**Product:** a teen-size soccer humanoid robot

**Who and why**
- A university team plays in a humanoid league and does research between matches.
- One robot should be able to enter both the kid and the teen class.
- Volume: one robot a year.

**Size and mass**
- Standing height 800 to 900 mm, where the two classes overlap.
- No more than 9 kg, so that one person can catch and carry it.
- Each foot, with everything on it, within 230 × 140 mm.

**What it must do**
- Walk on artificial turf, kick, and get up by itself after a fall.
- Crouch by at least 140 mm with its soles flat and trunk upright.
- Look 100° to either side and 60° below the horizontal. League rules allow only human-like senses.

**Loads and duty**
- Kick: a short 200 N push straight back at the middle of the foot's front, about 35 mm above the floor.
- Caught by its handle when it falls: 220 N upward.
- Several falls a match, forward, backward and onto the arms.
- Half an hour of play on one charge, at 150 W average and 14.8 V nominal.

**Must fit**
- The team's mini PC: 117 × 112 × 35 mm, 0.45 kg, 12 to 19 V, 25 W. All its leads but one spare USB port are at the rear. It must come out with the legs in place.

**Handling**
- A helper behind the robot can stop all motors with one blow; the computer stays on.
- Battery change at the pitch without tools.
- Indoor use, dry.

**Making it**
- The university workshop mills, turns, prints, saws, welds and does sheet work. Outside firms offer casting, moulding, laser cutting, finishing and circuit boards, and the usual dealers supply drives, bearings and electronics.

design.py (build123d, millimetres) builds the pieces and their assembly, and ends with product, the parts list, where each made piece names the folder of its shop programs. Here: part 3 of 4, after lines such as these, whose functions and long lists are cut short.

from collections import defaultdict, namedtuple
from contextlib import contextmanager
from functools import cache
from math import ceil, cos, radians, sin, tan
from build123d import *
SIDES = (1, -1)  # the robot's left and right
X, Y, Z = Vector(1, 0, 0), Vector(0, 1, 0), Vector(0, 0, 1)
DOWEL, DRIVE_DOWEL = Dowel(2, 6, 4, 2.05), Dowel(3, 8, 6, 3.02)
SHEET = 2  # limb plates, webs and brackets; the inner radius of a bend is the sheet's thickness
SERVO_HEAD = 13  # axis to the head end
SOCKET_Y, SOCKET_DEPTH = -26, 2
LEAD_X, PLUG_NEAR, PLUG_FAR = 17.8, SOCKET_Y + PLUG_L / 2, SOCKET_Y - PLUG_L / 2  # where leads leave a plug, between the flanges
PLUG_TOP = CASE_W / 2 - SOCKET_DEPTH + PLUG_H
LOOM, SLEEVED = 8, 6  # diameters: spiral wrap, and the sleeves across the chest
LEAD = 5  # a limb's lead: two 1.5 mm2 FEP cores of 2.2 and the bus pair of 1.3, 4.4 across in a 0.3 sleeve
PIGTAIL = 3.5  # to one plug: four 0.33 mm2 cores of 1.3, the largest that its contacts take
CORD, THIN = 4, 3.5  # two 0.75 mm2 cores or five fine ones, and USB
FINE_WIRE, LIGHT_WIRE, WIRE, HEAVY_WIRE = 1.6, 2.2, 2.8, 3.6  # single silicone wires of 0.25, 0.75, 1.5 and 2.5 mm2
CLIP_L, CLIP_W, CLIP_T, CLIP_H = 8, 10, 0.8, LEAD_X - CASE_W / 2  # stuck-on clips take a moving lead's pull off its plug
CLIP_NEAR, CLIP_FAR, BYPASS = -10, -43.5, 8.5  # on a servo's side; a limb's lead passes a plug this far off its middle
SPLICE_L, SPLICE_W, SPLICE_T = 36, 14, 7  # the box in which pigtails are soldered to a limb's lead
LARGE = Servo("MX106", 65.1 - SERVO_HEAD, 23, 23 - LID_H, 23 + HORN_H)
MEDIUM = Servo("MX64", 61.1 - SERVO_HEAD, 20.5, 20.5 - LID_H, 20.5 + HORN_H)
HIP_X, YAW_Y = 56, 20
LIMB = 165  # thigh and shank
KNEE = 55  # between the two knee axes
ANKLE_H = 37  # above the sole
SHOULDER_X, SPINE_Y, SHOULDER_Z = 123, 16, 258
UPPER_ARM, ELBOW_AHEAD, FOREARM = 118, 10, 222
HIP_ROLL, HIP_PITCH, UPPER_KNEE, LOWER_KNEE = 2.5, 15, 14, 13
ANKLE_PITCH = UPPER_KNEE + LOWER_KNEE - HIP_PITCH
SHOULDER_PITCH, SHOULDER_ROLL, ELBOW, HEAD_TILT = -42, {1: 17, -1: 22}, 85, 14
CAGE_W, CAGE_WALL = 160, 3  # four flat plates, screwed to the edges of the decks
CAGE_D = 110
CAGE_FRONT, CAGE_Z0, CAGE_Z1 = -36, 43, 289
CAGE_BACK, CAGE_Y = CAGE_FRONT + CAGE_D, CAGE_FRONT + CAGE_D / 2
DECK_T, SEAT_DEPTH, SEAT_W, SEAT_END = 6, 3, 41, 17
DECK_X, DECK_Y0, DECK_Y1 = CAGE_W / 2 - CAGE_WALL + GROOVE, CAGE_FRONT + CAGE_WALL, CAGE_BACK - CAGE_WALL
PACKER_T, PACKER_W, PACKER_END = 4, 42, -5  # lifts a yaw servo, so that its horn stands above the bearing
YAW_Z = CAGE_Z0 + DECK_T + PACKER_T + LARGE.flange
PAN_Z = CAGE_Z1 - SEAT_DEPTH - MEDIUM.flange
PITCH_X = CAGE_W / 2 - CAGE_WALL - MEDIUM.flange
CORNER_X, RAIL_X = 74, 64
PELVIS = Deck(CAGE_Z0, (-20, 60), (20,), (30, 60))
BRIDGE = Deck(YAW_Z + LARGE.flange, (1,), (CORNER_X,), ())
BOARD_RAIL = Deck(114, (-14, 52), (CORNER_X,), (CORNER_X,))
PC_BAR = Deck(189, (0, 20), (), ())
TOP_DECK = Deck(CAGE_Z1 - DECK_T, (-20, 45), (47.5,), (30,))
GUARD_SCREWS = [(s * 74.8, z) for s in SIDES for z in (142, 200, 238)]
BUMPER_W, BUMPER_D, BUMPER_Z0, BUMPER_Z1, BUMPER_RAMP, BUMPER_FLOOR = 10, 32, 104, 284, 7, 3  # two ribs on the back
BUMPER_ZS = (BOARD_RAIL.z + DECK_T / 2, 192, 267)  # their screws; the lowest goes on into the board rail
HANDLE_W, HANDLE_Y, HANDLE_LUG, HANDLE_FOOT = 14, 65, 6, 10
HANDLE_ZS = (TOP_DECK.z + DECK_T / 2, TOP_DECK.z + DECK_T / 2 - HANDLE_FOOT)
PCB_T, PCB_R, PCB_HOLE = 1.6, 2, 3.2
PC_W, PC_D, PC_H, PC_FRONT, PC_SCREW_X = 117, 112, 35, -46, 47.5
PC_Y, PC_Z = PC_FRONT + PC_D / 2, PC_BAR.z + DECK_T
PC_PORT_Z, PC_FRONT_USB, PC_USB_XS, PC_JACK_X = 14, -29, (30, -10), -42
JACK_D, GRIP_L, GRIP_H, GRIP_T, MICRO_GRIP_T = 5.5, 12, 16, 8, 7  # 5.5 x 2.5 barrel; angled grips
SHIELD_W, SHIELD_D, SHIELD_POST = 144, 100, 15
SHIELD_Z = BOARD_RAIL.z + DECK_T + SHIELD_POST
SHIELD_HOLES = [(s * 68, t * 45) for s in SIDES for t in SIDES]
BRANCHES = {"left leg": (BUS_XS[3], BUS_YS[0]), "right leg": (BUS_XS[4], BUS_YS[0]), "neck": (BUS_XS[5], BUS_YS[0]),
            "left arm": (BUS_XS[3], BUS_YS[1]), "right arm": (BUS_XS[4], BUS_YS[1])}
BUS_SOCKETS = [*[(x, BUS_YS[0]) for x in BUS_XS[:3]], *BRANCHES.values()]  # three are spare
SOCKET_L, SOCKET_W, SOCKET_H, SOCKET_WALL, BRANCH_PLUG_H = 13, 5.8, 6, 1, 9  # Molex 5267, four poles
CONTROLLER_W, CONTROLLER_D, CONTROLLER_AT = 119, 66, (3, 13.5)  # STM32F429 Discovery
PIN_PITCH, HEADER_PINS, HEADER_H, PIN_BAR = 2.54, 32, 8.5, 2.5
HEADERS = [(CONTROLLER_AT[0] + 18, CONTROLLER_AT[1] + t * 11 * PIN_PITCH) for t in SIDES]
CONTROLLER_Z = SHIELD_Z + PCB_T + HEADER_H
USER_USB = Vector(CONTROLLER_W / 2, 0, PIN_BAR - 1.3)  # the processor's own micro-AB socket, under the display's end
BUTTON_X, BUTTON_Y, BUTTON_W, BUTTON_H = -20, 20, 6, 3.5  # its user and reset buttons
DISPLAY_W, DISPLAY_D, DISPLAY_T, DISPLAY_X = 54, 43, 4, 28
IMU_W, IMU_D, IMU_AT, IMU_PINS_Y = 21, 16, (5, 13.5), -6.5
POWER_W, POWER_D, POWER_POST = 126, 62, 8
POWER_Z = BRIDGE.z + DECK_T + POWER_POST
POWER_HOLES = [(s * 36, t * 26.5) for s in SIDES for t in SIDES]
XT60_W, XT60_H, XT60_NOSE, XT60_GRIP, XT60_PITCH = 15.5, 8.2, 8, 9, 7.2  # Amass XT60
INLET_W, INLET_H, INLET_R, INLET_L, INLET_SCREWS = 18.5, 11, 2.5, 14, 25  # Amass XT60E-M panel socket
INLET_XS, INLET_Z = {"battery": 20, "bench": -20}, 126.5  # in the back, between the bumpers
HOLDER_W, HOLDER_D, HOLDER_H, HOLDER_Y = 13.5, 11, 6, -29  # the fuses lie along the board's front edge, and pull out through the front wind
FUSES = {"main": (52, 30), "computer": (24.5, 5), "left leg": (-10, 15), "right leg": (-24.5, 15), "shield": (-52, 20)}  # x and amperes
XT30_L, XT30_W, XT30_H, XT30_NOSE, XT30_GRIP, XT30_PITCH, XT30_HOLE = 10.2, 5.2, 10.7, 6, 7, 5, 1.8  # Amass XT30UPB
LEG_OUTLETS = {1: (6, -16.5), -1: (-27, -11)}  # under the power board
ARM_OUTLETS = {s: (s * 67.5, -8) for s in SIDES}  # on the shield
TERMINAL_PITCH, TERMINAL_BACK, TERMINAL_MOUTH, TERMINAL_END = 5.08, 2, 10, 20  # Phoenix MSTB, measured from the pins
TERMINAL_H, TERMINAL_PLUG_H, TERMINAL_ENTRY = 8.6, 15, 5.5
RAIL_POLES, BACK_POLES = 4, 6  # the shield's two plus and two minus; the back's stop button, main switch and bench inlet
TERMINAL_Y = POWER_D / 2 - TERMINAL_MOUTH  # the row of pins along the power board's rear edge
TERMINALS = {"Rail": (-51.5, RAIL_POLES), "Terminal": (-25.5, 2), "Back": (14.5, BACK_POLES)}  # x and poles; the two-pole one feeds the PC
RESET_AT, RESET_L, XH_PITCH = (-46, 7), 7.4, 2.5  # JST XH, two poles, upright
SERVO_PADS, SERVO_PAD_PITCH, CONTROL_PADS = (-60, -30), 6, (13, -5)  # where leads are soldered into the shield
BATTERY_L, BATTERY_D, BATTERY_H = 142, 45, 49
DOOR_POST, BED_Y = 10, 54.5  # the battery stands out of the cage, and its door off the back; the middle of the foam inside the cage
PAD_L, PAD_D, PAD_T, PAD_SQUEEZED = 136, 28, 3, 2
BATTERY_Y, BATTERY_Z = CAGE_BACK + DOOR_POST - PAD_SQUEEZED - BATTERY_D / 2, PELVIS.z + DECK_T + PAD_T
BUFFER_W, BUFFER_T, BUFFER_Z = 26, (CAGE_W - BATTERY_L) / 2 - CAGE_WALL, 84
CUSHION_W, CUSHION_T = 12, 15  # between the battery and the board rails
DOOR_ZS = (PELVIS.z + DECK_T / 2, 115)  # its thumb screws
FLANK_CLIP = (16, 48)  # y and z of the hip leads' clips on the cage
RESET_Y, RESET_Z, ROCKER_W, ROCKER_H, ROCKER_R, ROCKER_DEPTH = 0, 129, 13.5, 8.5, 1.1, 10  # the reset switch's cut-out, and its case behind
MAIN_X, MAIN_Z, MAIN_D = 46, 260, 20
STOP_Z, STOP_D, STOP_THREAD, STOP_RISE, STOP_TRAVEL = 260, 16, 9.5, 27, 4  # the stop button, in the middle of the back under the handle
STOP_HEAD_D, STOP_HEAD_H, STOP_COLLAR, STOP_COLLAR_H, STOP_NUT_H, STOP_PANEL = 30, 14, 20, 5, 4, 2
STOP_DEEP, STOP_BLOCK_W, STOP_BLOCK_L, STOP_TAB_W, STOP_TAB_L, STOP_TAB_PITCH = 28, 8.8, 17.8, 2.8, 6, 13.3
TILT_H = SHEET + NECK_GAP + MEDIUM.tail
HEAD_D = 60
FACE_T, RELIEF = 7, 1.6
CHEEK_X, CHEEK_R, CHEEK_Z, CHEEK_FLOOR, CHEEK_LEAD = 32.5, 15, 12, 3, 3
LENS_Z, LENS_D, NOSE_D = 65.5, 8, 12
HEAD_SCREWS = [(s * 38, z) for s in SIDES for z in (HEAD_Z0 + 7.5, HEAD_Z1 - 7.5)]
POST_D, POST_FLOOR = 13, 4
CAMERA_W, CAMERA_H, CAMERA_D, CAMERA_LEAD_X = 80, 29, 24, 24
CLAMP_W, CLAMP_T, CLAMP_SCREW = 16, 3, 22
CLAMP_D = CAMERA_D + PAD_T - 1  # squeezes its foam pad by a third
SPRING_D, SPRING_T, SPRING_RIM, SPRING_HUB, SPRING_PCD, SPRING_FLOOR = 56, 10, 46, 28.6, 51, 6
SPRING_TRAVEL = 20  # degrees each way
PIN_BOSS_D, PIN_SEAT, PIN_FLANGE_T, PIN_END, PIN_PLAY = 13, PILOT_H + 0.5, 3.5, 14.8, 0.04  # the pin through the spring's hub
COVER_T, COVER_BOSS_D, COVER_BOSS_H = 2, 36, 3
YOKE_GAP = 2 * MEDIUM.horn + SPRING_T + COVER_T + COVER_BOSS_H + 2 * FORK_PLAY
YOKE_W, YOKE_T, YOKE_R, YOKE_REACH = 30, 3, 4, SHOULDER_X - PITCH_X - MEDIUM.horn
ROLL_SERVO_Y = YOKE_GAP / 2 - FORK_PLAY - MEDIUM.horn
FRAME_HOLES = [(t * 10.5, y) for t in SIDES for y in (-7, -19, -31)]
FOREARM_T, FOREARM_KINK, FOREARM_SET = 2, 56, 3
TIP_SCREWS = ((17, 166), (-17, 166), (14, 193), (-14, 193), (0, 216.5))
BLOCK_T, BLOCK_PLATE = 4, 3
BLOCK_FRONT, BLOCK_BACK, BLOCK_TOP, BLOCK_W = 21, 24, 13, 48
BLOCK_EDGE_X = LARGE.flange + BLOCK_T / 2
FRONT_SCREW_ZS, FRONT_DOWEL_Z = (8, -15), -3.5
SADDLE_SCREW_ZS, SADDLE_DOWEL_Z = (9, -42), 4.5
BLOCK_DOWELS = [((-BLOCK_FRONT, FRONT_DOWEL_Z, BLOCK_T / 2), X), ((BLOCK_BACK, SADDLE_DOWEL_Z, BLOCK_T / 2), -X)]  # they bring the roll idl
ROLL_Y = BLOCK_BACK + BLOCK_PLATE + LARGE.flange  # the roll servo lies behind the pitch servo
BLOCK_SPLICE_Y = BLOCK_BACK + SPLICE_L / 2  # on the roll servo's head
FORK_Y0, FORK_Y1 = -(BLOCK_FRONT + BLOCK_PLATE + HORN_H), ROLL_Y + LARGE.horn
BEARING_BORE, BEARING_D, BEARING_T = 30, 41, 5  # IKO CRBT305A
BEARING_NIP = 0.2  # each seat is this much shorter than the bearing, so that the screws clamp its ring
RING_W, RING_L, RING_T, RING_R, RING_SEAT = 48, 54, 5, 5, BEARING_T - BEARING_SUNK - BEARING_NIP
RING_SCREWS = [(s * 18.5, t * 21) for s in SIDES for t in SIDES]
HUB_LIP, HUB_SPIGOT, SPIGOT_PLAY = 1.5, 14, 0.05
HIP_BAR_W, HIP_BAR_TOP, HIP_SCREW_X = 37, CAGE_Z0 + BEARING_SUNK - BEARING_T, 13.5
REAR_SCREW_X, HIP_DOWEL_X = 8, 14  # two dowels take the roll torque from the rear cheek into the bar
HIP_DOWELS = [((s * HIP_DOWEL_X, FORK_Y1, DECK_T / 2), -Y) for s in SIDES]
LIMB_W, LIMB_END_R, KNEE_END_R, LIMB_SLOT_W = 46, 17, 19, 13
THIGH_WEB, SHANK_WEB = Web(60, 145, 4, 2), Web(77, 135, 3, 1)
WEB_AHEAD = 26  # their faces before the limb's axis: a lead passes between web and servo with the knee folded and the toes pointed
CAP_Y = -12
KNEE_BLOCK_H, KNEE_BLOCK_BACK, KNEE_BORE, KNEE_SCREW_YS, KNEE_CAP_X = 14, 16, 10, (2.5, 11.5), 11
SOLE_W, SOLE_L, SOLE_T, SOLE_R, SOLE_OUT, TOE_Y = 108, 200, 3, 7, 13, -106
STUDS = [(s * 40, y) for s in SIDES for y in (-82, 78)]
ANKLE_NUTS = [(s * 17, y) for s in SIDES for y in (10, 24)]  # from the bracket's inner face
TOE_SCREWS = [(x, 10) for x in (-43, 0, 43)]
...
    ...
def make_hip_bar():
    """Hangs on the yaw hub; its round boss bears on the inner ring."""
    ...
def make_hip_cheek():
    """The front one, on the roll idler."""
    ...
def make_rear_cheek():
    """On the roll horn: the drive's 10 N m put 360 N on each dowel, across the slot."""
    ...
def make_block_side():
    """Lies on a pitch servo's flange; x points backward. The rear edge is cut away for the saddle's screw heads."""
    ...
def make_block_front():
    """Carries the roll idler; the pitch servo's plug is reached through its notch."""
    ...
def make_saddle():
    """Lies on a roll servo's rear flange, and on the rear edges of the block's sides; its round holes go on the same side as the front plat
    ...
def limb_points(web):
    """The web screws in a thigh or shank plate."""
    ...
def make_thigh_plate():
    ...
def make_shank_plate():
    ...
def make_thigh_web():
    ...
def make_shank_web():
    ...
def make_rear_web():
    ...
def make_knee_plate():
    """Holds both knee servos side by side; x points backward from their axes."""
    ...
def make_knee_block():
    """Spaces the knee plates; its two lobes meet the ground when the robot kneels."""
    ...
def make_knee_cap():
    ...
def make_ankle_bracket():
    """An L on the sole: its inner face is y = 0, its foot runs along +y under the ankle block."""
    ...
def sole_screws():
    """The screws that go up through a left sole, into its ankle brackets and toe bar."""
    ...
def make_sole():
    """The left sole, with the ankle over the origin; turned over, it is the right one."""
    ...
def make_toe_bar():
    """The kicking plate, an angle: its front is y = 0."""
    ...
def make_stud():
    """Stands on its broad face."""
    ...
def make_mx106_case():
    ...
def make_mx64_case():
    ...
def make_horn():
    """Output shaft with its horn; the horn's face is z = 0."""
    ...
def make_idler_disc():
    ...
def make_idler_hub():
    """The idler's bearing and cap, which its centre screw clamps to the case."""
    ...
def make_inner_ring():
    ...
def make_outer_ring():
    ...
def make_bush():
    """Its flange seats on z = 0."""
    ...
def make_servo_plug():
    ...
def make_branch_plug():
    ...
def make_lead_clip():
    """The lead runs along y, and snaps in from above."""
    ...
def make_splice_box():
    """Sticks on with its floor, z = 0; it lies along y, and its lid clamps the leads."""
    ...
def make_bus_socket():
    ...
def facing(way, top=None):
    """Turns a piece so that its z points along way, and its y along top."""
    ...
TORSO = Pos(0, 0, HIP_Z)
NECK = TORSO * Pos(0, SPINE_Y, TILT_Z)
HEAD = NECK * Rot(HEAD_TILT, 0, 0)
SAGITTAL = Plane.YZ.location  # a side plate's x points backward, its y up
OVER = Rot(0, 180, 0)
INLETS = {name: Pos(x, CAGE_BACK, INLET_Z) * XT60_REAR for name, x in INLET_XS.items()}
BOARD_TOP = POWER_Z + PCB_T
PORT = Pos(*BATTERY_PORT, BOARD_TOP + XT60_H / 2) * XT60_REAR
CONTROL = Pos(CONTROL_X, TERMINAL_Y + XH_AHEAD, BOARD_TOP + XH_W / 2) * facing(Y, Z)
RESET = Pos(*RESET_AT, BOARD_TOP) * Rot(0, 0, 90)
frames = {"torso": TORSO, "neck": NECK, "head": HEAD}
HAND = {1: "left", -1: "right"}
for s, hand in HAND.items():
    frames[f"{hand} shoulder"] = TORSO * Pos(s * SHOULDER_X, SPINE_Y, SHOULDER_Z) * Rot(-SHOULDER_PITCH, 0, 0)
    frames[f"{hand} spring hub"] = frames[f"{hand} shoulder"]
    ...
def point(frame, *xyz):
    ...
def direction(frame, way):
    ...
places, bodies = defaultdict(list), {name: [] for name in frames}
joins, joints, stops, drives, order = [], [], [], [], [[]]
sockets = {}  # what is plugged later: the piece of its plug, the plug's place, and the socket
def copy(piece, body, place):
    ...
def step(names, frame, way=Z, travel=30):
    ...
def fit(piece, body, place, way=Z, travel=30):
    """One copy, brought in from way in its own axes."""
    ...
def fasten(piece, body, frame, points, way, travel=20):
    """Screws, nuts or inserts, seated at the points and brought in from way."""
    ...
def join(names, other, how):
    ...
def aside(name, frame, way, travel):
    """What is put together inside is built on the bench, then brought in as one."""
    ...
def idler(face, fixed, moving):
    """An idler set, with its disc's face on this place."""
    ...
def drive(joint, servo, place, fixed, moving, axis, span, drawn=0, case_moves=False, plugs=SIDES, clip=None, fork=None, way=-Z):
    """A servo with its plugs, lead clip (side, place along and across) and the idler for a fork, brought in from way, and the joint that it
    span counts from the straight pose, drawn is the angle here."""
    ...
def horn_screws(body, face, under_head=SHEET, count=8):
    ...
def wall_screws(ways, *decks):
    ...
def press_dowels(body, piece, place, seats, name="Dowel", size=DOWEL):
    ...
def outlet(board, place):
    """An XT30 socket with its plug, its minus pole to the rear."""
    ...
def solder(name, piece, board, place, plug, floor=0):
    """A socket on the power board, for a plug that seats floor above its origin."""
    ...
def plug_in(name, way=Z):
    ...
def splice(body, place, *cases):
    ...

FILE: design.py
def build_pelvis():
    deck = fit("Pelvis deck", "torso", TORSO * Pos(0, 0, PELVIS.z + DECK_T) * OVER)
    press_dowels("torso", deck, TORSO * Pos(0, 0, PELVIS.z), pelvis_dowels())
    yaws, cases = [TORSO * Pos(s * HIP_X, YAW_Y, YAW_Z) * OVER for s in SIDES], []
    for (s, hand), yaw in zip(HAND.items(), yaws):
        fork, under, seat = f"{hand} hip fork", *(TORSO * Pos(s * HIP_X, YAW_Y, z) for z in (PELVIS.z - BEARING_NIP - RING_T, HIP_BAR_TOP))
        with aside(f"{hand} yaw bearing", seat, -Z, 10):
            fit("Yaw ring", "torso", under)
            step([copy("Outer ring", "torso", seat), inner := copy("Inner ring", fork, seat)], seat, Z, 10)
            join([fit("Yaw hub", fork, seat, Z, 10)], inner, "press")
        fasten("Sunk screw M3x10", "torso", under, on(RING_SCREWS, 0), -Z)
        fit("Horn shim", fork, seat * Pos(0, 0, BEARING_T + HUB_LIP), Z, 10)
        fit("Yaw packer", "torso", yaw * Pos(0, 0, LARGE.flange), -Z, 10)
        cases.append(drive(f"{hand} hip yaw", LARGE, yaw, "torso", fork, Z * s, (-45, 45)))
        fasten("Screw M2.5x14", "torso", yaw, on(far_points(LARGE), LARGE.flange + PACKER_T + DECK_T), Z)
    fit("Bridge", "torso", TORSO * Pos(0, 0, BRIDGE.z))
    for yaw in yaws:
        fasten("Screw M2.5x10", "torso", yaw, on(flange_points(LARGE), -LARGE.flange - DECK_T), -Z)

    board = TORSO * Pos(0, 0, POWER_Z)
    fasten("Standoff M3x8", "torso", board, on(POWER_HOLES, -POWER_POST), Z)
    with aside("power board", board, Z, 30):
        power = fit("Power board", "torso", board)
        for kind, (x, _) in TERMINALS.items():
            solder(kind, f"{kind} header", power, Pos(x, TERMINAL_Y, BOARD_TOP), f"{kind} plug")
        solder("control", "Control socket", power, CONTROL, "Control plug", SOCKET_WALL)
        solder("reset", "Reset socket", power, RESET, "Reset plug", SOCKET_WALL)
        solder("port", "XT60 header", power, PORT, "XT60 plug")
        for name, (x, amperes) in FUSES.items():
            solder(name, "Fuse holder", power, Pos(x, HOLDER_Y, BOARD_TOP + HOLDER_H / 2) * facing(-Y, Z), f"Fuse {amperes}A")
        for x, y in LEG_OUTLETS.values():
            outlet(power, board * Pos(x, y, 0) * OVER)
    fasten("Button screw M3x6", "torso", board, on(POWER_HOLES, PCB_T), Z)
    return deck, cases


def build_controller():
    rails = [fit("Board rail", "torso", TORSO * Pos(0, CAGE_Y, BOARD_RAIL.z) * Rot(0, 0, 90 - 90 * s) * Pos(0, -CAGE_Y, 0), Y * s, CAGE_D) for s in SIDES]
    wall_screws((X, -X, -Y), BOARD_RAIL)
    board = TORSO * Pos(0, CAGE_Y, SHIELD_Z)
    fasten("Standoff M3x15", "torso", board, on(SHIELD_HOLES, -SHIELD_POST), Z)
    with aside("controller stack", board, Z, 160):
        shield = fit("Shield", "torso", board)
        for x, y in BUS_SOCKETS:
            join([socket := fit("Bus socket", "torso", board * Pos(x, y, PCB_T))], shield, "solder")
            if (x, y) in BRANCHES.values():
                join([fit("Branch plug", "torso", board * Pos(x, y, PCB_T + SOCKET_WALL))], socket, "press")
        for x, y in ARM_OUTLETS.values():
            outlet(shield, board * Pos(x, y, PCB_T))
        join([fit("Inertial unit", "torso", board * Pos(*IMU_AT, PCB_T))], shield, "solder")
        join(headers := [fit("Header socket", "torso", board * Pos(x, y, PCB_T)) for x, y in HEADERS], shield, "solder")
        seat = board * Pos(*CONTROLLER_AT, CONTROLLER_Z - SHIELD_Z)
        top = seat * Pos(0, 0, PIN_BAR + PCB_T)
        caps = [copy(piece, "torso", top * Pos(BUTTON_X, t * BUTTON_Y, BUTTON_H)) for piece, t in (("User button", -1), ("Restart button", 1))]
        step([controller := copy("Controller", "torso", seat), copy("Display", "torso", top * Pos(DISPLAY_X, 0, 0)), *caps], seat)
        join(headers, controller, "press")
        join([fit("Micro USB plug", "torso", seat * Pos(USER_USB) * facing(X, Z), Z, 10)], controller, "press")
    fasten("Button screw M3x6", "torso", board, on(SHIELD_HOLES, PCB_T), Z)
    plug_in("Rail", Y)  # from the open back, each with its lead made up on the bench
    plug_in("control")
    return rails


def build_back():
    """The back plate, wired on the bench with its inlets, main switch and stop button, and the bumpers on it."""
    def wall(x, z):
        return TORSO * Pos(x, CAGE_BACK, z) * facing(Y, Z)

    with aside("back", TORSO, Y, 45):
        back = fit("Cage back", "torso", TORSO * Pos(0, CAGE_BACK, 0) * facing(-Y, Z))
        join(fasten("Clinch nut", "torso", TORSO, [(0, DECK_Y1, DOOR_ZS[1])], -Y, 5), back, "press")
        for name, place in INLETS.items():
            sockets[name] = "XT60 plug", TORSO * place, fit("XT60 socket", "torso", TORSO * place, -Z, 10)
        fasten("Screw M2.5x6", "torso", TORSO, [(x, CAGE_BACK, z) for x, z in inlet_points()], Y)
        seat = wall(MAIN_X, MAIN_Z)
        step([switch := copy("Main switch", "torso", seat), copy("Main rocker", "torso", seat * Pos(0, 0, -2))], seat)
        join([switch], back, "snap")
        seat = wall(0, STOP_Z)
        step([copy("Stop button", "torso", seat), copy("Stop head", "torso", seat)], seat)
        fit("Stop nut", "torso", seat * Pos(0, 0, STOP_PANEL - CAGE_WALL), -Z, 10)
        fit("Stop contacts", "torso", seat, -Z, 10)
    wall_screws([Y], PELVIS, TOP_DECK)
    for s in SIDES:
        bumper = TORSO * Pos(s * CORNER_X, CAGE_BACK, 0) * SAGITTAL
        fit("Bumper", "torso", bumper, X)
        for screw, zs in (("Button screw M3x12", BUMPER_ZS[:1]), ("Button screw M3x6", BUMPER_ZS[1:])):
            fasten(screw, "torso", bumper, [(BUMPER_FLOOR, z, 0) for z in zs], X, BUMPER_D + 12)
    for name in ("port", "Back", "Terminal"):  # in through the battery's opening, up, and forward into the board's rear edge
        piece, place, socket = sockets.pop(name)
        order[-1].append({"put": [plug := copy(piece, "torso", place)], "path": [[0, 18, 0], [0, 0, -16], [0, 60, 0]]})
        join([plug], socket, "press")

def build_torso():
    deck, yaw_cases = build_pelvis()
    flanks = [fit("Cage left", "torso", TORSO * Pos(CAGE_W / 2, 0, 0) * facing(-X, Z), -Z), fit("Cage right", "torso", TORSO * Pos(-CAGE_W / 2, 0, 0) * SAGITTAL, -Z)]
    wall_screws((X, -X), PELVIS, BRIDGE)
    fit("Cage front", "torso", TORSO * Pos(0, DECK_Y0, 0) * facing(-Y, Z))
    wall_screws([-Y], PELVIS, BRIDGE)
    wall = TORSO * Pos(-CAGE_W / 2, RESET_Y, RESET_Z) * facing(-X, Z)
    step([switch := copy("Reset switch", "torso", wall), copy("Reset rocker", "torso", wall)], wall)
    join([switch], flanks[1], "snap")
    plug_in("reset")
    rails = build_controller()

    with aside("computer", TORSO, Y, 125):
        fit("PC bar", "torso", TORSO * Pos(0, 0, PC_BAR.z))
        pc_place = TORSO * Pos(0, PC_Y, PC_Z)
        pc = fit("Mini PC", "torso", pc_place)
        fasten("Screw M3x10", "torso", pc_place, [(s * PC_SCREW_X, 0, -DECK_T) for s in SIDES], -Z)
    wall_screws((X, -X), PC_BAR)

    for s, hand in HAND.items():
        pitch = TORSO * Pos(s * PITCH_X, SPINE_Y, SHOULDER_Z) * facing(X * s, Y)
        drive(f"{hand} shoulder pitch", MEDIUM, pitch, "torso", f"{hand} shoulder", -X, (-150, 150), SHOULDER_PITCH)
        fasten("Screw M2.5x6", "torso", pitch, on(flange_points(MEDIUM), MEDIUM.flange + CAGE_WALL), Z)

    with aside("neck deck", TORSO, Z, 50):
        fit("Top deck", "torso", TORSO * Pos(0, 0, CAGE_Z1) * OVER)
        pan = TORSO * Pos(0, SPINE_Y, PAN_Z)
        drive("neck pan", MEDIUM, pan, "torso", "neck", Z, (-120, 120), clip=(-1, CLIP_NEAR, 0))
        fasten("Screw M2.5x6", "torso", pan, on(flange_points(MEDIUM), MEDIUM.flange + DECK_T - SEAT_DEPTH), Z)
    wall_screws((X, -X, -Y), TOP_DECK)

    join([fit("Battery pad", "torso", TORSO * Pos(0, BED_Y, BATTERY_Z - PAD_T), Z, 5)], deck, "glue")
    for s, flank, case, rail in zip(SIDES, flanks, yaw_cases, rails):
        join([fit("Battery buffer", "torso", TORSO * Pos(s * (CAGE_W / 2 - CAGE_WALL), BED_Y, BUFFER_Z) * facing(-X * s, Z), Z, 5)], flank, "glue")
        join([fit("Battery buffer", "torso", TORSO * Pos(s * HIP_X, YAW_Y + SERVO_HEAD, YAW_Z) * facing(Y, Z), Z, 5)], case, "glue")
        join([fit("Battery cushion", "torso", TORSO * Pos(s * (RAIL_X + CUSHION_W / 2), BED_Y, BOARD_RAIL.z - CUSHION_T), Y, 35)], rail, "glue")
        join([fit("Lead clip", "torso", TORSO * Pos(s * CAGE_W / 2, *FLANK_CLIP) * facing(X * s, Y))], flank, "glue")
    build_back()
    for piece, x in (*[("USB plug", x) for x in PC_USB_XS], ("DC plug", PC_JACK_X)):
        join([fit(piece, "torso", pc_place * Pos(x, PC_D / 2, PC_PORT_Z) * facing(Y, Z))], pc, "press")

    front = TORSO * Pos(0, CAGE_FRONT, 0) * facing(-Y, Z)
    fit("Chest guard", "torso", front)
    fasten("Screw M2.5x5", "torso", front, on(GUARD_SCREWS, SHEET), Z)
    fit("Handle", "torso", TORSO * Pos(0, HANDLE_Y, 0) * facing(-Y, Z), Y)
    for s in SIDES:
        for screw, z in zip(("Screw M3x16", "Screw M3x10"), HANDLE_ZS):
            fasten(screw, "torso", TORSO, [(s * (CAGE_W / 2 + HANDLE_LUG), HANDLE_Y, z)], X * s)

    fit("Battery", "torso", TORSO * Pos(0, BATTERY_Y, BATTERY_Z), Y, 45)
    hatch = TORSO * Pos(0, CAGE_BACK + DOOR_POST, 0) * facing(Y, Z)
    with aside("padded door", hatch, Z, 20):
        door = fit("Battery door", "torso", hatch)
        join([fit("Battery pad", "torso", hatch * Pos(0, BATTERY_Z + BATTERY_H / 2, -PAD_T), -Z, 5)], door, "glue")
        join([fit("Door spacer", "torso", hatch * Pos(0, z, -DOOR_POST), -Z, 5) for z in DOOR_ZS], door, "glue")
    fasten("Thumb screw", "torso", hatch, [(0, z, SHEET) for z in DOOR_ZS], Z, 25)
    for name in (*FUSES, "battery"):
        plug_in(name)


def build_head():
    base = NECK * Pos(0, 0, -TILT_H)
    fit("Neck bracket", "neck", base)
    horn_screws("neck", base, count=4)
    tilt = NECK * facing(X, Z)
    drive("head tilt", MEDIUM, tilt, "neck", "head", X, (-30, 70), HEAD_TILT, plugs=(1,), clip=(1, CLIP_NEAR, 0), fork="head", way=Y)
    for t in SIDES:
        fasten("Screw M2.5x6", "neck", tilt, on(far_points(MEDIUM), t * (MEDIUM.flange + SHEET)), Z * t)
    fit("Skull", "head", HEAD, Z, 35)
    for s in SIDES:
        horn_screws("head", HEAD * Pos(s * MEDIUM.horn, 0, 0) * facing(X * s, Z), CHEEK_FLOOR, 4)
    face = HEAD * Pos(0, FACE_T - HEAD_D / 2, 0) * facing(-Y, Z)
    clamp_points = [(0, LENS_Z + t * CLAMP_SCREW) for t in SIDES]
    with aside("face", face, Z, 35):
        plate = fit("Face plate", "head", face)
        join(fasten("Insert M3", "head", face, on(HEAD_SCREWS + clamp_points, 0), -Z), plate, "press")
        eye = face * Pos(0, LENS_Z, 0)
        step([copy("Camera", "head", eye), copy("Camera lens", "head", eye * Pos(0, 0, FACE_T - 1))], eye, -Z)
        with aside("padded clamp", eye, -Z, 35):
            clamp = fit("Camera clamp", "head", eye * facing(X, -Z), Y)
            join([fit("Camera pad", "head", eye * Pos(0, 0, -CLAMP_D))], clamp, "glue")
        fasten("Screw M3x8", "head", face, on(clamp_points, -CLAMP_T - 1), -Z)
    fasten("Screw M3x8", "head", face, on(HEAD_SCREWS, -POST_FLOOR), -Z, HEAD_D)


def build_arm(s, hand):
    shoulder, hub, upper, fore = (f"{hand} {link}" for link in ("shoulder", "spring hub", "upper arm", "forearm"))
    base = frames[shoulder] * Pos(-s * YOKE_REACH, 0, 0) * facing(X * s, Y)
    fit("Shoulder bracket", shoulder, base)
    horn_screws(shoulder, base, YOKE_T)
    roll = frames[upper] * facing(-Y, Z)
    spring = frames[shoulder] * Pos(0, ROLL_SERVO_Y - MEDIUM.horn, 0) * facing(-Y, Z)
    with aside(f"{hand} arm", frames[shoulder], X * s, 60):
        case = drive(f"{hand} shoulder roll", MEDIUM, roll, hub, upper, -Y * s, (-10, 100), SHOULDER_ROLL[s], case_moves=True, clip=(s, CLIP_FAR, BYPASS), fork=shoulder)
        splice(upper, frames[upper] * Pos(0, 0, -MEDIUM.tail) * OVER, case)
        for turn in (Location(), OVER):
            fit("Side frame", upper, roll * turn, X)
        for t in SIDES:
            fasten("Screw M2.5x6", upper, roll, on(side_points(), t * (MEDIUM.flange + SHEET)), Z * t)
        with aside(f"{hand} spring", spring, Z, 20):
            disc = fit("Torsion spring", shoulder, spring)
            join(fasten("Rim sleeve", shoulder, spring, on(rim_points(), SPRING_T), -Z), disc, "press")
            join(fasten("Hub sleeve", hub, spring, on(hub_points(), SPRING_FLOOR), -Z), disc, "press")
            pin = fit("Spring pin", hub, spring)
            with aside(f"{hand} cover", spring, Z, 20):
                cover = fit("Spring cover", shoulder, spring * Pos(0, 0, SPRING_T))
                join(dowels := fasten("Dowel 3x8", shoulder, spring, on(stop_points(), SPRING_T + COVER_T + COVER_BOSS_H), -Z, 10), cover, "press")
            fasten("Screw M2x12", shoulder, spring, on(rim_points(), 0), -Z)
        fasten("Sunk screw M2.5x12", hub, spring, on(hub_points(), SPRING_FLOOR + PIN_FLANGE_T), Z)
        joints.append({"name": f"{hand} spring", "type": "hinge", "on": shoulder, "moves": hub, "at": point(spring, 0, 0, 0), "axis": direction(frames[shoulder], -Y * s),
                       "range": [-SPRING_TRAVEL, SPRING_TRAVEL], "flexes": disc})
        stops.extend({"joint": f"{hand} spring", "at": t * SPRING_TRAVEL, "between": [pin, dowels[0]]} for t in SIDES)

        def side_plate(t):
            plate = frames[upper] * Pos(t * (MEDIUM.horn + SHEET / 2) - SHEET / 2, 0, 0) * SAGITTAL
            fit("Upper arm plate", upper, plate, Z * t)
            fasten("Screw M2.5x5", upper, plate, on(FRAME_HOLES, SHEET * (t > 0)), Z * t)

        side_plate(s)
        elbow = frames[fore] * facing(X * s, Z)
        with aside(fore, frames[fore], -X * s, 20):
            drive(f"{hand} elbow", MEDIUM, elbow, upper, fore, -X, (0, 140), ELBOW, case_moves=True, plugs=(-s,), fork=upper)
            for turn in (Location(), OVER):
                flange = elbow * turn * Pos(0, 0, MEDIUM.flange)
                fit("Forearm plate", fore, flange)
                fasten("Screw M2.5x5", fore, flange, on(flange_points(MEDIUM), FOREARM_T), Z)
            tip, tip_points = elbow * Pos(0, 0, MEDIUM.flange) * forearm_lean(), [(x, -far) for x, far in TIP_SCREWS]
            with aside(f"{hand} tip", elbow, X, 60):
                wedge = fit("Arm tip", fore, tip)
                for face in tip_faces():
                    join(fasten("Insert M2.5", fore, tip * face, on(tip_points, 0), Z), wedge, "press")
            for face in tip_faces():
                fasten("Screw M2.5x5", fore, tip * face, on(tip_points, FOREARM_T), Z)
        side_plate(-s)
        for t in SIDES:
            horn_screws(upper, frames[upper] * Pos(t * MEDIUM.horn, -ELBOW_AHEAD, -UPPER_ARM) * facing(X * t, Z))
    join([fit("Bush", shoulder, frames[shoulder] * Pos(0, -YOKE_GAP / 2 - YOKE_T, 0) * facing(-Y, Z), Z, 10)], cover, "press")
    for t in SIDES:
        horn_screws(shoulder, frames[shoulder] * Pos(0, t * YOKE_GAP / 2, 0) * facing(Y * t, Z), YOKE_T, 8 if t > 0 else 4)


def build_block(body, limb, fork, horn_side, pitch_joint, roll_joint, roll_plugs):
    """Two servos at right angles, whose axes cross: the hip's, or turned over, the ankle's."""
    frame = frames[body]
    drive(servo=LARGE, place=frame * facing(X * horn_side, Z), plugs=(-horn_side,), clip=(-horn_side, CLIP_FAR, -BYPASS), fork=limb, **pitch_joint)
    for t in SIDES:
        plate = frame * Pos(t * BLOCK_EDGE_X - BLOCK_T / 2, 0, 0) * SAGITTAL
        with aside(f"{body} side {HAND[t]}", plate, Z * t, 10):
            press_dowels(body, fit("Block side", body, plate), plate, BLOCK_DOWELS)
        fasten("Button screw M2.5x8", body, plate, on(flange_points(LARGE), BLOCK_T * (t > 0)), Z * t)
    roll = frame * Pos(0, ROLL_Y, 0) * facing(Y, Z)
    with aside(f"{body} rear", frame, Y, 20):
        case = drive(servo=LARGE, place=roll, plugs=roll_plugs, **roll_joint)
        saddle = roll * OVER * Pos(0, 0, LARGE.flange)
        fit("Saddle", body, saddle)
        fasten("Screw M2.5x6", body, saddle, on(flange_points(LARGE), BLOCK_PLATE), Z)
    fasten("Screw M2x8", body, saddle, [(t * BLOCK_EDGE_X, z, 0) for t in SIDES for z in SADDLE_SCREW_ZS], -Z)
    splice(body, frame * Pos(0, BLOCK_SPLICE_Y, SERVO_HEAD), case)
    front = frame * Pos(0, -BLOCK_FRONT, 0) * facing(-Y, Z)
    fit("Block front", body, front)
    fasten("Screw M2x8", body, front, [(t * BLOCK_EDGE_X, z, BLOCK_PLATE) for t in SIDES for z in FRONT_SCREW_ZS], Z)
    idler(frames[fork] * Pos(0, FORK_Y0, 0) * facing(-Y, Z), body, fork)


def limb_side(body, piece, t, ends):
    """One side plate of a thigh or shank, screwed to the horns or idlers at these ends."""
    fit(piece, body, frames[body] * Pos(t * (LARGE.horn + SHEET / 2) - SHEET / 2, 0, 0) * SAGITTAL, Z * t)
    limb_ends(body, t, ends)


def limb_ends(body, t, ends):
    for end in ends:
        horn_screws(body, frames[body] * Pos(t * LARGE.horn, 0, -end) * facing(X * t, Z))


def close_limb(body, plate, piece, web, horn_side):
    """Adds the webs and the idler side's plate."""
    frame = frames[body]
    fit(piece, body, frame * Pos(0, -WEB_AHEAD, 0) * facing(Y, Z), -Z)
    fit("Rear web", body, frame * Pos(0, LIMB_W / 2, 0) * facing(-Y, Z), -Z)
    limb_side(body, plate, -horn_side, (0, LIMB))
    for t in SIDES:
        fasten("Screw M2x4", body, frame, [(t * (LARGE.horn + SHEET), y, z) for y, z in limb_points(web)], X * t)


def build_knee(s, hand):
    body = f"{hand} knee"
    frame = frames[body]
    plates = {t: frame * Pos(t * (LARGE.flange + SHEET / 2) - SHEET / 2, 0, 0) * SAGITTAL for t in SIDES}
    servos = [frame * Pos(0, 0, t * KNEE / 2) * facing(X * s, -Y) for t in SIDES]
    fit("Knee block", body, frame)
    fit("Knee plate", body, plates[s], Z * s)
    fasten("Screw M2.5x8", body, plates[s], [(y, 0, SHEET * (s > 0)) for y in KNEE_SCREW_YS], Z * s)
    cases = [drive(f"{hand} upper knee", LARGE, servos[0], f"{hand} thigh", body, X, (0, 80), UPPER_KNEE, case_moves=True, plugs=(s,), clip=(s, CLIP_NEAR, -BYPASS), fork=f"{hand} thigh"),
             drive(f"{hand} lower knee", LARGE, servos[1], body, f"{hand} shank", -X, (0, 80), LOWER_KNEE, plugs=(-s,), clip=(-s, CLIP_NEAR, -BYPASS), fork=f"{hand} shank")]
    fit("Knee plate", body, plates[-s], -Z * s)
    fasten("Screw M2.5x8", body, plates[-s], [(y, 0, SHEET * (s < 0)) for y in KNEE_SCREW_YS], -Z * s)
    for servo in servos:
        for t in SIDES:
            fasten("Screw M2.5x6", body, servo, on(flange_points(LARGE), t * (LARGE.flange + SHEET)), Z * t)
    splice(body, frame * Pos(0, LARGE.tail, 0) * facing(Y, Z), *cases)
    cap = frame * Pos(0, CAP_Y, 0) * facing(-Y, Z)
    fit("Knee cap", body, cap)
    fasten("Screw M2.5x8", body, cap, [(t * KNEE_CAP_X, 0, SHEET) for t in SIDES], Z)


def build_foot(s, hand):
    body = f"{hand} foot"
    frame = frames[body]
    ground = frame * Pos(0, 0, -ANKLE_H)
    for y, turn in ((FORK_Y0, 0), (FORK_Y1, 180)):
        seat = ground * Pos(0, y, 0) * Rot(0, 0, turn)
        with aside(f"{body} bracket {turn}", seat, -Y, 45):
            bracket = fit("Ankle bracket", body, seat)
            join(fasten("Clinch nut", body, seat, on(ANKLE_NUTS, SHEET), Z, 5), bracket, "press")
        horn_screws(body, seat * Pos(0, 0, ANKLE_H) * facing(-Y, Z))
    with aside(f"{hand} sole", frame, -Z, 20):
        fit("Sole", body, ground * Pos(0, 0, -SOLE_T / 2) * (OVER if s < 0 else Location()))
        toe = ground * Pos(s * SOLE_OUT, TOE_Y, 0)
        fit("Toe bar", body, toe)
        fasten("Button screw M3x6", body, toe, on(TOE_SCREWS, -SOLE_T), -Z)
        for k, (x, y) in enumerate(STUDS):
            seat = ground * Pos(s * SOLE_OUT + x, y, -SOLE_T) * OVER
            with aside(f"{hand} stud {k + 1}", seat, Z, 10):
                stud = fit("Stud", body, seat)
                join(fasten("Insert M3", body, seat, [(0, 0, 0)], -Z), stud, "press")
        fasten("Screw M3x8", body, ground, [(s * SOLE_OUT + x, y, 0) for x, y in STUDS], Z)
    fasten("Button screw M3x8", body, ground, on(sole_screws()[:2 * len(ANKLE_NUTS)], -SOLE_T), -Z)


def build_leg(s, hand):
    fork, hip, thigh, knee, shank, ankle, foot = (f"{hand} {link}" for link in ("hip fork", "hip block", "thigh", "knee", "shank", "ankle block", "foot"))
    bar = frames[fork] * Pos(0, 0, HIP_BAR_TOP - DECK_T)
    with aside(f"{hand} hip bar", bar, -Z, 30):
        press_dowels(fork, fit("Hip bar", fork, bar), bar, HIP_DOWELS, "Dowel 3x8", DRIVE_DOWEL)
    fasten("Button screw M2.5x16", fork, bar * Pos(0, YAW_Y, 0), on(horn_points(), 0), -Z)
    front, rear = (frames[fork] * Pos(0, y, 0) * facing(way, Z) for y, way in ((FORK_Y0, -Y), (FORK_Y1, Y)))

    def hang(piece, cheek, x):
        fit(piece, fork, cheek)
        fasten("Screw M2.5x8", fork, cheek, [(t * x, HIP_BAR_TOP - DECK_T / 2, SHEET) for t in SIDES], Z)

    hang("Rear cheek", rear, REAR_SCREW_X)
    with aside(f"{hand} leg", frames[fork], -Y, 110):
        build_block(hip, thigh, fork, s, dict(joint=f"{hand} hip pitch", fixed=hip, moving=thigh, axis=-X, span=(-30, 110), drawn=HIP_PITCH),
                    dict(joint=f"{hand} hip roll", fixed=fork, moving=hip, axis=-Y * s, span=(-20, 45), drawn=HIP_ROLL, case_moves=True), SIDES)
        limb_side(thigh, "Thigh plate", s, (0,))
        with aside(knee, frames[knee], -X * s, 20):
            build_knee(s, hand)
        limb_ends(thigh, s, (LIMB,))
        close_limb(thigh, "Thigh plate", "Thigh web", THIGH_WEB, s)
        limb_side(shank, "Shank plate", -s, (LIMB,))
        with aside(ankle, frames[ankle], X * s, 20):
            build_block(ankle, shank, foot, -s, dict(joint=f"{hand} ankle pitch", fixed=shank, moving=ankle, axis=X, span=(-60, 60), drawn=ANKLE_PITCH, case_moves=True),
                        dict(joint=f"{hand} ankle roll", fixed=ankle, moving=foot, axis=Y * s, span=(-35, 35), drawn=HIP_ROLL), (s,))
        limb_ends(shank, -s, (0,))
        close_limb(shank, "Shank plate", "Shank web", SHANK_WEB, -s)
        build_foot(s, hand)
    horn_screws(fork, rear)
    hang("Hip cheek", front, HIP_SCREW_X)
    horn_screws(fork, front)


# ======== Wiring

cables = []
BEND = 3.4  # the radius of a lead's bends, in diameters
RED, BLACK_WIRE = "red rubber", "black rubber"


def lead(d, *stretches, finish=BLACK_WIRE):
    """A cable; each stretch is a body, then its points with their directions, in that body's axes."""
    cables.append({"d": d, "finish": finish, "through": [[body, point(frames[body], *p), direction(frames[body], Vector(way).normalized())]
                                                         for body, *points in stretches for p, way in points]})


def bent(d, *corners):
    """Points with their directions along the straights between these corners, with an arc at each."""
    corners = [Vector(corner) for corner in corners]
    ways = [(b - a).normalized() for a, b in zip(corners, corners[1:])]
    points = [(corners[0], ways[0])]
    for corner, before, after in zip(corners[1:], ways, ways[1:]):
        turn, axis = before.get_angle(after), Axis((0, 0, 0), before.cross(after))
        inward, count = axis.direction.cross(before) * BEND * d, ceil(turn / 55)
        centre = corner - before * BEND * d * tan(radians(turn / 2)) + inward
        arc = [(centre - inward.rotate(axis, turn * k / count), before.rotate(axis, turn * k / count)) for k in range(count + 1)]
        points += [(p, way) for p, way in arc if min((p - points[-1][0]).length, (p - corners[-1]).length) > 1]
    return [*points, (corners[-1], ways[-1])]


def laid(d, body, *corners, finish=BLACK_WIRE):
    """A cable that stays on one body."""
    lead(d, (body, *bent(d, *corners)), finish=finish)


def backward(points):
    return [(p, -Vector(way)) for p, way in reversed(points)]


def branch(name):
    x, y = BRANCHES[name]
    return (x, y + CAGE_Y, SHIELD_Z + PCB_T + SOCKET_WALL + BRANCH_PLUG_H), Z


def terminal(kind, pole):
    """Where a wire enters a terminal plug; poles count from +x, and a half lies between two."""
    x, poles = TERMINALS[kind]
    return Vector(x + ((poles + 1) / 2 - pole) * TERMINAL_PITCH, TERMINAL_Y + TERMINAL_END, BOARD_TOP + TERMINAL_ENTRY)


def xt60_pole(place, finish, z):
    """The black wire is on the pole at the cut corners."""
    return (place * Pos(XT60_PITCH / 2 * (1 if finish == RED else -1), 0, z)).position


def coil(radius, z0, z1, start, sweep):
    """Slack laid in a helix about z; start and sweep are angles, and a negative sweep turns clockwise."""
    count, rise = ceil(abs(sweep) / 60), (z1 - z0) / radians(abs(sweep))
    outs = [X.rotate(Axis.Z, start + sweep * k / count) for k in range(count + 1)]
    return [(Z * (z0 + (z1 - z0) * k / count) + out * radius, Z.cross(out) * radius * sweep / abs(sweep) + Z * rise) for k, out in enumerate(outs)]


def wire_chest():
    def at_yaw(s):
        return (s * (HIP_X - LEAD_X), YAW_Y + PLUG_FAR, YAW_Z), Y

    def at_pitch(s):
        return (s * PITCH_X, SPINE_Y + PLUG_FAR, SHOULDER_Z - LEAD_X), Y

    lead(LEAD, ("torso", branch("left leg"), ((2, -40, 163), (0.15, -0.95, 0.2)), ((7, -62, 148), (0.15, -0.25, -0.95)), ((16, -57, 96), (0.25, 0.1, -1)),
                ((29, -37, 75), (0.5, 0.85, -0.2)), at_yaw(1)))
    lead(LEAD, ("torso", branch("right leg"), ((23, -41, 165), (0.5, -0.85, 0.05)), ((33, -59, 147), (0, -0.05, -1)), ((17, -47, 109), (-0.6, 0.05, -0.8)),
                ((-11, -48, 82), (-0.75, 0.1, -0.6)), ((-31, -35, 73.5), (-0.6, 0.8, -0.1)), at_yaw(-1)))
    lead(SLEEVED, ("torso", branch("neck"), ((42, -42, 178), (0.4, -0.5, 0.8)), ((48, -52, 210), Z), ((47, -53, 243), (-0.1, 0, 1)),
                   ((36, -50, 264), (-0.75, 0.35, 0.55)), ((20, -32, 270), (-0.35, 0.93, 0)), ((LEAD_X, SPINE_Y + PLUG_FAR, PAN_Z), Y)))
    lead(SLEEVED, ("torso", branch("right arm"), ((3, -27, 169), (-0.75, -0.5, 0.45)), ((-33, -50, 190), (-0.8, -0.2, 0.55)), ((-60, -54, 216), (-0.4, 0.1, 0.9)),
                   ((-62, -35, 239), (0.1, 0.95, 0.25)), at_pitch(-1)))
    lead(SLEEVED, ("torso", branch("left arm"), ((3, -15, 168), (0.35, 0.25, 0.9)), ((26, -13, 183), (1, -0.1, 0.1)), ((57, -30, 189), (0.65, -0.65, 0.35)),
                   ((67, -50, 217), (-0.05, -0.05, 1)), ((62, -34, 239), (-0.2, 0.95, 0.2)), at_pitch(1)))
    lead(LEAD, ("torso", *[((-LEAD_X, y, PAN_Z), Y) for y in (SPINE_Y + PLUG_NEAR, 36)], ((-16, 53, 284), (0.1, 0.15, 1)), ((-21, 53, 325), (-0.3, 0.35, 0.9)), ((-21, 52, 351), (0.5, -0.45, 0.75))),
         ("neck", ((-8, 24, 9), (0.7, -0.6, -0.35)), *[((0, LEAD_X, z), -Z) for z in (CLIP_NEAR + CLIP_L / 2, PLUG_NEAR)]))


def wire_computer():
    port_y, port_z = PC_Y + PC_D / 2 + GRIP_L - 2, PC_Z + PC_PORT_Z
    lead(THIN, ("head", ((CAMERA_LEAD_X, FACE_T - HEAD_D / 2 + CAMERA_D, LENS_Z - 4), Y), ((CAMERA_LEAD_X, HEAD_D / 2, LENS_Z - 8), (0, 1, -0.4))),
         ("torso", ((37, 57, 348), (0.25, -0.1, -0.95)), ((37, 42, 304), (0.4, -0.55, -0.7)),  # its slack lies in a loop on the top deck
          ((64, 43, 296), (0.6, 0.8, 0.05)), ((48, 74, 295), (-1, -0.05, 0)), ((31, 46, 295), (0.05, -0.95, -0.25)),
          *bent(THIN, (29, 35, 280), (24, 35, 256), (24, 83, 256), (PC_USB_XS[0], port_y, port_z + GRIP_T / 2))))
    usb = Vector(CONTROLLER_AT[0] + GRIP_L / 2, CAGE_Y + CONTROLLER_AT[1], CONTROLLER_Z + MICRO_GRIP_T / 2) + USER_USB
    laid(THIN, "torso", (PC_USB_XS[1], port_y, port_z - GRIP_T / 2), (PC_USB_XS[1], 79, 170), (54, 79, 166), usb + Z * 16, usb)
    end = terminal("Terminal", 1.5)
    laid(CORD, "torso", (PC_JACK_X, port_y, port_z - 5), (PC_JACK_X, 86, 175), (-54, 86, INLET_Z), (-54, 57.5, INLET_Z), end + Y * 14, end)


def wire_power():
    # The shield's leads are soldered to it, and lie in loops that let it be lifted 50 mm
    for pole, pad in enumerate(row(RAIL_POLES, SERVO_PAD_PITCH), 1):
        start, end = Vector(SERVO_PADS[0], CAGE_Y + SERVO_PADS[1] + pad, SHIELD_Z), terminal("Rail", pole)
        laid(WIRE, "torso", start, start - Z * 10, (end.X, start.Y + 20, 125.8), end + (0, 10, 21.5), end + Y * 10, end, finish=RED if pad > 0 else BLACK_WIRE)
    start, end = Vector(CONTROL_PADS[0], CAGE_Y + CONTROL_PADS[1], SHIELD_Z), (CONTROL * Pos(0, 0, SOCKET_WALL + BRANCH_PLUG_H)).position
    laid(CORD, "torso", start, start - Z * 14.5, (-32, 14, 124), end + (-23, 14, 19), end + Y * 14, end)
    for t in SIDES:
        start, end = Vector(ROCKER_DEPTH + 3.5 - CAGE_W / 2, RESET_Y + t * 2.8, RESET_Z), (RESET * Pos(t * XH_PITCH / 2, 0, SOCKET_WALL + BRANCH_PLUG_H)).position
        laid(FINE_WIRE, "torso", start, start - Z * 6, end + Z * 5.5, end)

    # The back's leads end in two plugs
    for finish, pole, stagger in ((RED, 5, 0), (BLACK_WIRE, 6, 2.5)):
        start, end = xt60_pole(INLETS["battery"], finish, -INLET_L), xt60_pole(PORT, finish, XT60_GRIP)
        laid(HEAVY_WIRE, "torso", start, start - Y * (12.3 + stagger), end + Y * (14.7 - stagger), end, finish=finish)
        start, end = xt60_pole(INLETS["bench"], finish, -INLET_L), terminal("Back", pole)
        laid(LIGHT_WIRE, "torso", start, start - Y * (7.5 + stagger), end + Y * (11.5 - stagger), end, finish=finish)
        end = xt60_pole(INLETS["battery"], finish, XT60_GRIP)  # the battery's own lead
        start = Vector(end.X, BED_Y - 14, BATTERY_Z + BATTERY_H)
        laid(HEAVY_WIRE, "torso", start, start + (0, 7, 4), (end.X, CAGE_BACK + 6, 105), (end.X, 101, 93.8), (end.X, 101, INLET_Z), end, finish=finish)
    end = terminal("Back", 3.5)
    laid(CORD, "torso", (MAIN_X, CAGE_BACK - 22, MAIN_Z + 2.5), (MAIN_X, 38, MAIN_Z + 2.5), (MAIN_X, 38, 233), (MAIN_X, 86, 233), (MAIN_X, 86, INLET_Z), (MAIN_X, 58, INLET_Z), end + Y * 17, end)
    end, tabs = terminal("Back", 1.5), Vector(STOP_TAB_PITCH / 2, CAGE_BACK - STOP_DEEP - STOP_TAB_L / 2, STOP_Z - (STOP_BLOCK_W + STOP_TAB_W) / 2)
    laid(CORD, "torso", tabs, (tabs.X, tabs.Y, 233.5), (10, 92, 233.5), (57, 92, 175), (57, 86, INLET_Z), (57, 54.7, INLET_Z), end + Y * 13.7, end)


def wire_arm(s, hand):
    upper, fore = f"{hand} upper arm", f"{hand} forearm"
    if s > 0:
        arch, drop = [((60, -16, 309), (0.1, -0.35, 0.95)), ((96, -41, 336), (0.95, -0.15, -0.25))], ((27, -8, 40), (0.05, 0.25, -0.95))
        slack = [((-16, 1, -82), (-0.2, -0.75, -0.65)), ((0, -19, -90), (0.9, -0.45, -0.1))]
    else:
        arch, drop = [((-66, -19, 306), (-0.25, -0.45, 0.85)), ((-97, -42, 338), (-1, -0.2, 0.05))], ((-33, -14, 38), (0.45, 0.2, -0.9))
        slack = [((0, 8, -84), (-0.55, -0.15, -0.85)), ((-6, -6, -96), (0.1, -0.95, -0.2))]
    # The loom ends with the bus pair in the roll servo's outer plug; the supply pair runs in it, and on past that plug to the splice box under the tail
    lead(LOOM, ("torso", ((s * PITCH_X, SPINE_Y + SOCKET_Y, SHOULDER_Z + PLUG_TOP), Z), *arch), (upper, drop, ((s * 19.3, 0, 0), -Z), ((s * 18.7, 0, PLUG_NEAR), -Z)))
    (x, y), over, floor = ARM_OUTLETS[s], SHOULDER_Z + LEAD_X, -MEDIUM.tail - SPLICE_T
    start = Vector(x, y + CAGE_Y, SHIELD_Z + PCB_T + XT30_H + XT30_GRIP)
    lead(LEAD, ("torso", *bent(LEAD, start, start + Z * 10, (x, 42, 195), (s * 64, 42, over), (s * PITCH_X, -2, over), arch[0][0]), arch[1]),
         (upper, drop, *bent(LEAD, (s * LEAD_X, -BYPASS, 0), (s * LEAD_X, -BYPASS, -75), (-s * 7, 17, -75), (-s * 4, 14, floor))))
    laid(PIGTAIL, upper, (s * 4, -10, floor), (s * 4, -10, floor - 12), (-s * LEAD_X, 0, floor - 12), (-s * LEAD_X, 0, PLUG_FAR))
    # The elbow's pigtail is about 150 long: with the arm straight it still bends on 3.5 diameters; its slack lies between the upper arm plates
    lead(PIGTAIL, (upper, ((-s * 3.5, 3, floor), -Z), *slack),
         (fore, ((29, -27, -32), -Z), ((14, -25, -47), (-1, 0.3, 0)), ((0, -LEAD_X, PLUG_FAR), (0, 0.2, 1))))


def block_lead(horn_side):
    """From a block's splice box over the pitch servo's head, and down behind the front plate to the end of its clip."""
    x = -horn_side * BYPASS
    return bent(LEAD, (-horn_side * SPLICE_W / 4, BLOCK_BACK, SERVO_HEAD + SPLICE_T / 2), (x, -LEAD_X, 26.5), (x, -LEAD_X, CLIP_FAR - CLIP_L / 2))


def knee_lead(s, t):
    """From the knee's splice box round the upper or lower servo's tail, past its plug to the end of its clip."""
    x, y, z = -s * BYPASS, LARGE.tail + SPLICE_T / 2, KNEE / 2 + LEAD_X
    return bent(LEAD, (-s * SPLICE_W / 4, y, t * SPLICE_L / 2), (x, y + 4, t * (z + 16)), (x, 22, t * z), (x, -CLIP_NEAR - CLIP_L / 2, t * z))

def wire_leg(s, hand):
    hip, thigh, knee, shank, ankle = (f"{hand} {link}" for link in ("hip block", "thigh", "knee", "shank", "ankle block"))
    if s > 0:
        loop = [((98, 10, 63), (0.2, 0.95, -0.2)), ((116, 28, 65), (0.9, 0.1, 0.4)), ((131, -2, 89), (-0.4, -0.85, 0.3)), ((94, -16, 68), (-0.6, 0.25, -0.75))]
    else:
        loop = [((-93, -21, 72), (-0.25, -1, -0.3)), ((-97, -33, 50), (0, 0.25, -0.95)), ((-93, -15, 37), (0.35, 1, 0.1))]
    held = [((s * (CAGE_W / 2 + CLIP_H), FLANK_CLIP[0] - t * CLIP_L / 2, FLANK_CLIP[1]), Y) for t in SIDES]
    lead(LEAD, ("torso", ((s * (HIP_X + PLUG_TOP), YAW_Y + SOCKET_Y, YAW_Z), X * s), *loop, *held, ((s * 95, 48, 26), (s * 0.55, 0.35, -0.75))),
         (hip, ((s * 52, 62, -12), (-s * 0.45, 0, -0.9)), ((s * PLUG_TOP, ROLL_Y, SOCKET_Y), -X * s)))  # the bus pair
    (x, y), level = LEG_OUTLETS[s], SERVO_HEAD + SPLICE_T / 2
    lead(LEAD, ("torso", *bent(LEAD, (x, y, POWER_Z - XT30_H - XT30_GRIP), (x, y, 72), (s * 10, 24, 58), (s * 6, 29, 30))),
         (hip, ((-s * 35, 32, 11), (s * 0.95, 0, -0.25)), ((-s * SPLICE_W / 2, 31, level), (s, 0, 0))))  # the supply pair

    # the thigh's coil comes down on the outer side, where the folded knee leaves it room
    slack = [((-s * 14, 4, -68), (-s * 0.15, 0.6, -0.55)), *coil(18, -85, -104, 90 - s * 10, -s * 340),
             ((s * 20, -2, -107), (-s * 0.05, -0.9, -0.25)), ((s * 14, -19, -135), (-s * 0.45, -0.05, -0.7))]
    lead(LEAD, (hip, *block_lead(s)), (thigh, *slack), (knee, *backward(knee_lead(s, 1))))
    slack = [((s * 3, -17, -139), (-s * 0.55, -0.45, 0.75)), ((-s * 15, -6, -119), (-s * 0.35, 0.85, 0.4)), *coil(16, -111, -89, 90 + s * 30, -s * 420),
             ((s * 16, -2, -78), (-s * 0.2, -0.65, 0.75))]
    lead(LEAD, (knee, *knee_lead(s, -1)), (shank, *slack), (ankle, *backward(block_lead(-s))))

    for block, horn_side in ((hip, s), (ankle, -s)):  # the ankle's roll plug is on the outside, away from the other foot
        laid(PIGTAIL, block, (-s * SPLICE_W / 2, ROLL_Y, level), (-s * 19.5, ROLL_Y, level), (-s * LEAD_X, ROLL_Y, PLUG_NEAR))
        start = (horn_side * SPLICE_W / 4, BLOCK_BACK, level)
        if block == "left ankle block":  # this one is longer, and its slack hangs before the ankle
            lead(PIGTAIL, (block, *bent(PIGTAIL, start, (-BYPASS, -LEAD_X, level + 1), (-BYPASS, -LEAD_X, -42)), ((-17, -28, -55), (-0.65, -0.75, 0)),
                           ((-31, -46, -29), (0, -0.35, 1)), ((-5, -55, -3), X), ((20, -48, -21), (0.1, 0.3, -1)),
                           ((11, -36, -38), (-0.75, 0.65, -0.15)), ((0, -PLUG_TOP, -30), (-0.2, 0.8, 0.55))))
        else:
            laid(PIGTAIL, block, start, (0, -LEAD_X, level + 1), (0, -LEAD_X, PLUG_NEAR))
    for t in SIDES:
        y, z = LARGE.tail + SPLICE_T / 2, KNEE / 2 + LEAD_X
        laid(PIGTAIL, knee, (s * SPLICE_W / 4, y, t * SPLICE_L / 2), (0, y, t * (z + 7)), (0, -PLUG_FAR, t * z))


def leg_pose(hand, hip=0, knee=0, ankle=0, yaw=0, roll=0):
    """Each knee servo takes half of the bend."""
    return {f"{hand} hip yaw": yaw, f"{hand} hip roll": roll, f"{hand} hip pitch": hip, f"{hand} upper knee": knee / 2, f"{hand} lower knee": knee / 2,
            f"{hand} ankle pitch": ankle, f"{hand} ankle roll": roll}


def arm_pose(hand, pitch=0, roll=0, elbow=0):
    return {f"{hand} shoulder pitch": pitch, f"{hand} shoulder roll": roll, f"{hand} elbow": elbow}


if __name__ == "__main__":
    build_torso()
    for s, hand in HAND.items():
        build_leg(s, hand)
        build_arm(s, hand)
        wire_leg(s, hand)
        wire_arm(s, hand)
    build_head()
    wire_chest()
    wire_computer()
    wire_power()

    assembly = Compound(children=[
        *[place * make_cage_left() for place in places["Cage left"]],  # Cage left
        *[place * make_cage_right() for place in places["Cage right"]],  # Cage right
        *[place * make_cage_front() for place in places["Cage front"]],  # Cage front
        *[place * make_cage_back() for place in places["Cage back"]],  # Cage back
        *[place * make_pelvis_deck() for place in places["Pelvis deck"]],  # Pelvis deck
        *[place * make_bridge() for place in places["Bridge"]],  # Bridge
        *[place * make_board_rail() for place in places["Board rail"]],  # Board rail
        *[place * make_pc_bar() for place in places["PC bar"]],  # PC bar
        *[place * make_top_deck() for place in places["Top deck"]],  # Top deck
        *[place * make_chest_guard() for place in places["Chest guard"]],  # Chest guard
        *[place * make_bumper() for place in places["Bumper"]],  # Bumper
        *[place * make_battery_door() for place in places["Battery door"]],  # Battery door
        *[place * make_handle() for place in places["Handle"]],  # Handle
        *[place * make_shield() for place in places["Shield"]],  # Shield
        *[place * make_power_board() for place in places["Power board"]],  # Power board
        *[place * make_battery_pad() for place in places["Battery pad"]],  # Battery pad
        *[place * make_battery_buffer() for place in places["Battery buffer"]],  # Battery buffer
        *[place * make_battery_cushion() for place in places["Battery cushion"]],  # Battery cushion
        *[place * make_neck_bracket() for place in places["Neck bracket"]],  # Neck bracket
        *[place * make_skull() for place in places["Skull"]],  # Skull
        *[place * make_face_plate() for place in places["Face plate"]],  # Face plate
        *[place * make_camera_clamp() for place in places["Camera clamp"]],  # Camera clamp
        *[place * make_camera_pad() for place in places["Camera pad"]],  # Camera pad
        *[place * make_shoulder_bracket() for place in places["Shoulder bracket"]],  # Shoulder bracket
        *[place * make_torsion_spring() for place in places["Torsion spring"]],  # Torsion spring
        *[place * make_spring_pin() for place in places["Spring pin"]],  # Spring pin
        *[place * make_spring_cover() for place in places["Spring cover"]],  # Spring cover
        *[place * make_side_frame() for place in places["Side frame"]],  # Side frame
        *[place * make_upper_arm_plate() for place in places["Upper arm plate"]],  # Upper arm plate
        *[place * make_forearm_plate() for place in places["Forearm plate"]],  # Forearm plate
        *[place * make_arm_tip() for place in places["Arm tip"]],  # Arm tip
        *[place * make_yaw_ring() for place in places["Yaw ring"]],  # Yaw ring
        *[place * make_yaw_hub() for place in places["Yaw hub"]],  # Yaw hub
        *[place * make_horn_shim() for place in places["Horn shim"]],  # Horn shim
        *[place * make_yaw_packer() for place in places["Yaw packer"]],  # Yaw packer
        *[place * make_hip_bar() for place in places["Hip bar"]],  # Hip bar
        *[place * make_hip_cheek() for place in places["Hip cheek"]],  # Hip cheek
        *[place * make_rear_cheek() for place in places["Rear cheek"]],  # Rear cheek
        *[place * make_block_side() for place in places["Block side"]],  # Block side
        *[place * make_block_front() for place in places["Block front"]],  # Block front
        *[place * make_saddle() for place in places["Saddle"]],  # Saddle
        *[place * make_thigh_plate() for place in places["Thigh plate"]],  # Thigh plate
        *[place * make_shank_plate() for place in places["Shank plate"]],  # Shank plate
        *[place * make_thigh_web() for place in places["Thigh web"]],  # Thigh web
        *[place * make_shank_web() for place in places["Shank web"]],  # Shank web
        *[place * make_rear_web() for place in places["Rear web"]],  # Rear web
        *[place * make_knee_plate() for place in places["Knee plate"]],  # Knee plate
        *[place * make_knee_block() for place in places["Knee block"]],  # Knee block
        *[place * make_knee_cap() for place in places["Knee cap"]],  # Knee cap
        *[place * make_ankle_bracket() for place in places["Ankle bracket"]],  # Ankle bracket
        *[place * make_sole() for place in places["Sole"]],  # Sole
        *[place * make_toe_bar() for place in places["Toe bar"]],  # Toe bar
        *[place * make_stud() for place in places["Stud"]],  # Stud
        *[place * make_mx106_case() for place in places["MX106 case"]],  # MX106 case
        *[place * make_horn() for place in places["MX106 horn"]],  # MX106 horn
        *[place * make_mx64_case() for place in places["MX64 case"]],  # MX64 case
        *[place * make_horn() for place in places["MX64 horn"]],  # MX64 horn
        *[place * make_idler_hub() for place in places["Idler hub"]],  # Idler hub
        *[place * make_idler_disc() for place in places["Idler disc"]],  # Idler disc
        *[place * make_outer_ring() for place in places["Outer ring"]],  # Outer ring
        *[place * make_inner_ring() for place in places["Inner ring"]],  # Inner ring
        *[place * make_bush() for place in places["Bush"]],  # Bush
        *[place * make_servo_plug() for place in places["Servo plug"]],  # Servo plug
        *[place * make_lead_clip() for place in places["Lead clip"]],  # Lead clip
        *[place * make_splice_box() for place in places["Splice box"]],  # Splice box
        *[place * make_branch_plug() for place in places["Branch plug"]],  # Branch plug
        *[place * make_bus_socket() for place in places["Bus socket"]],  # Bus socket
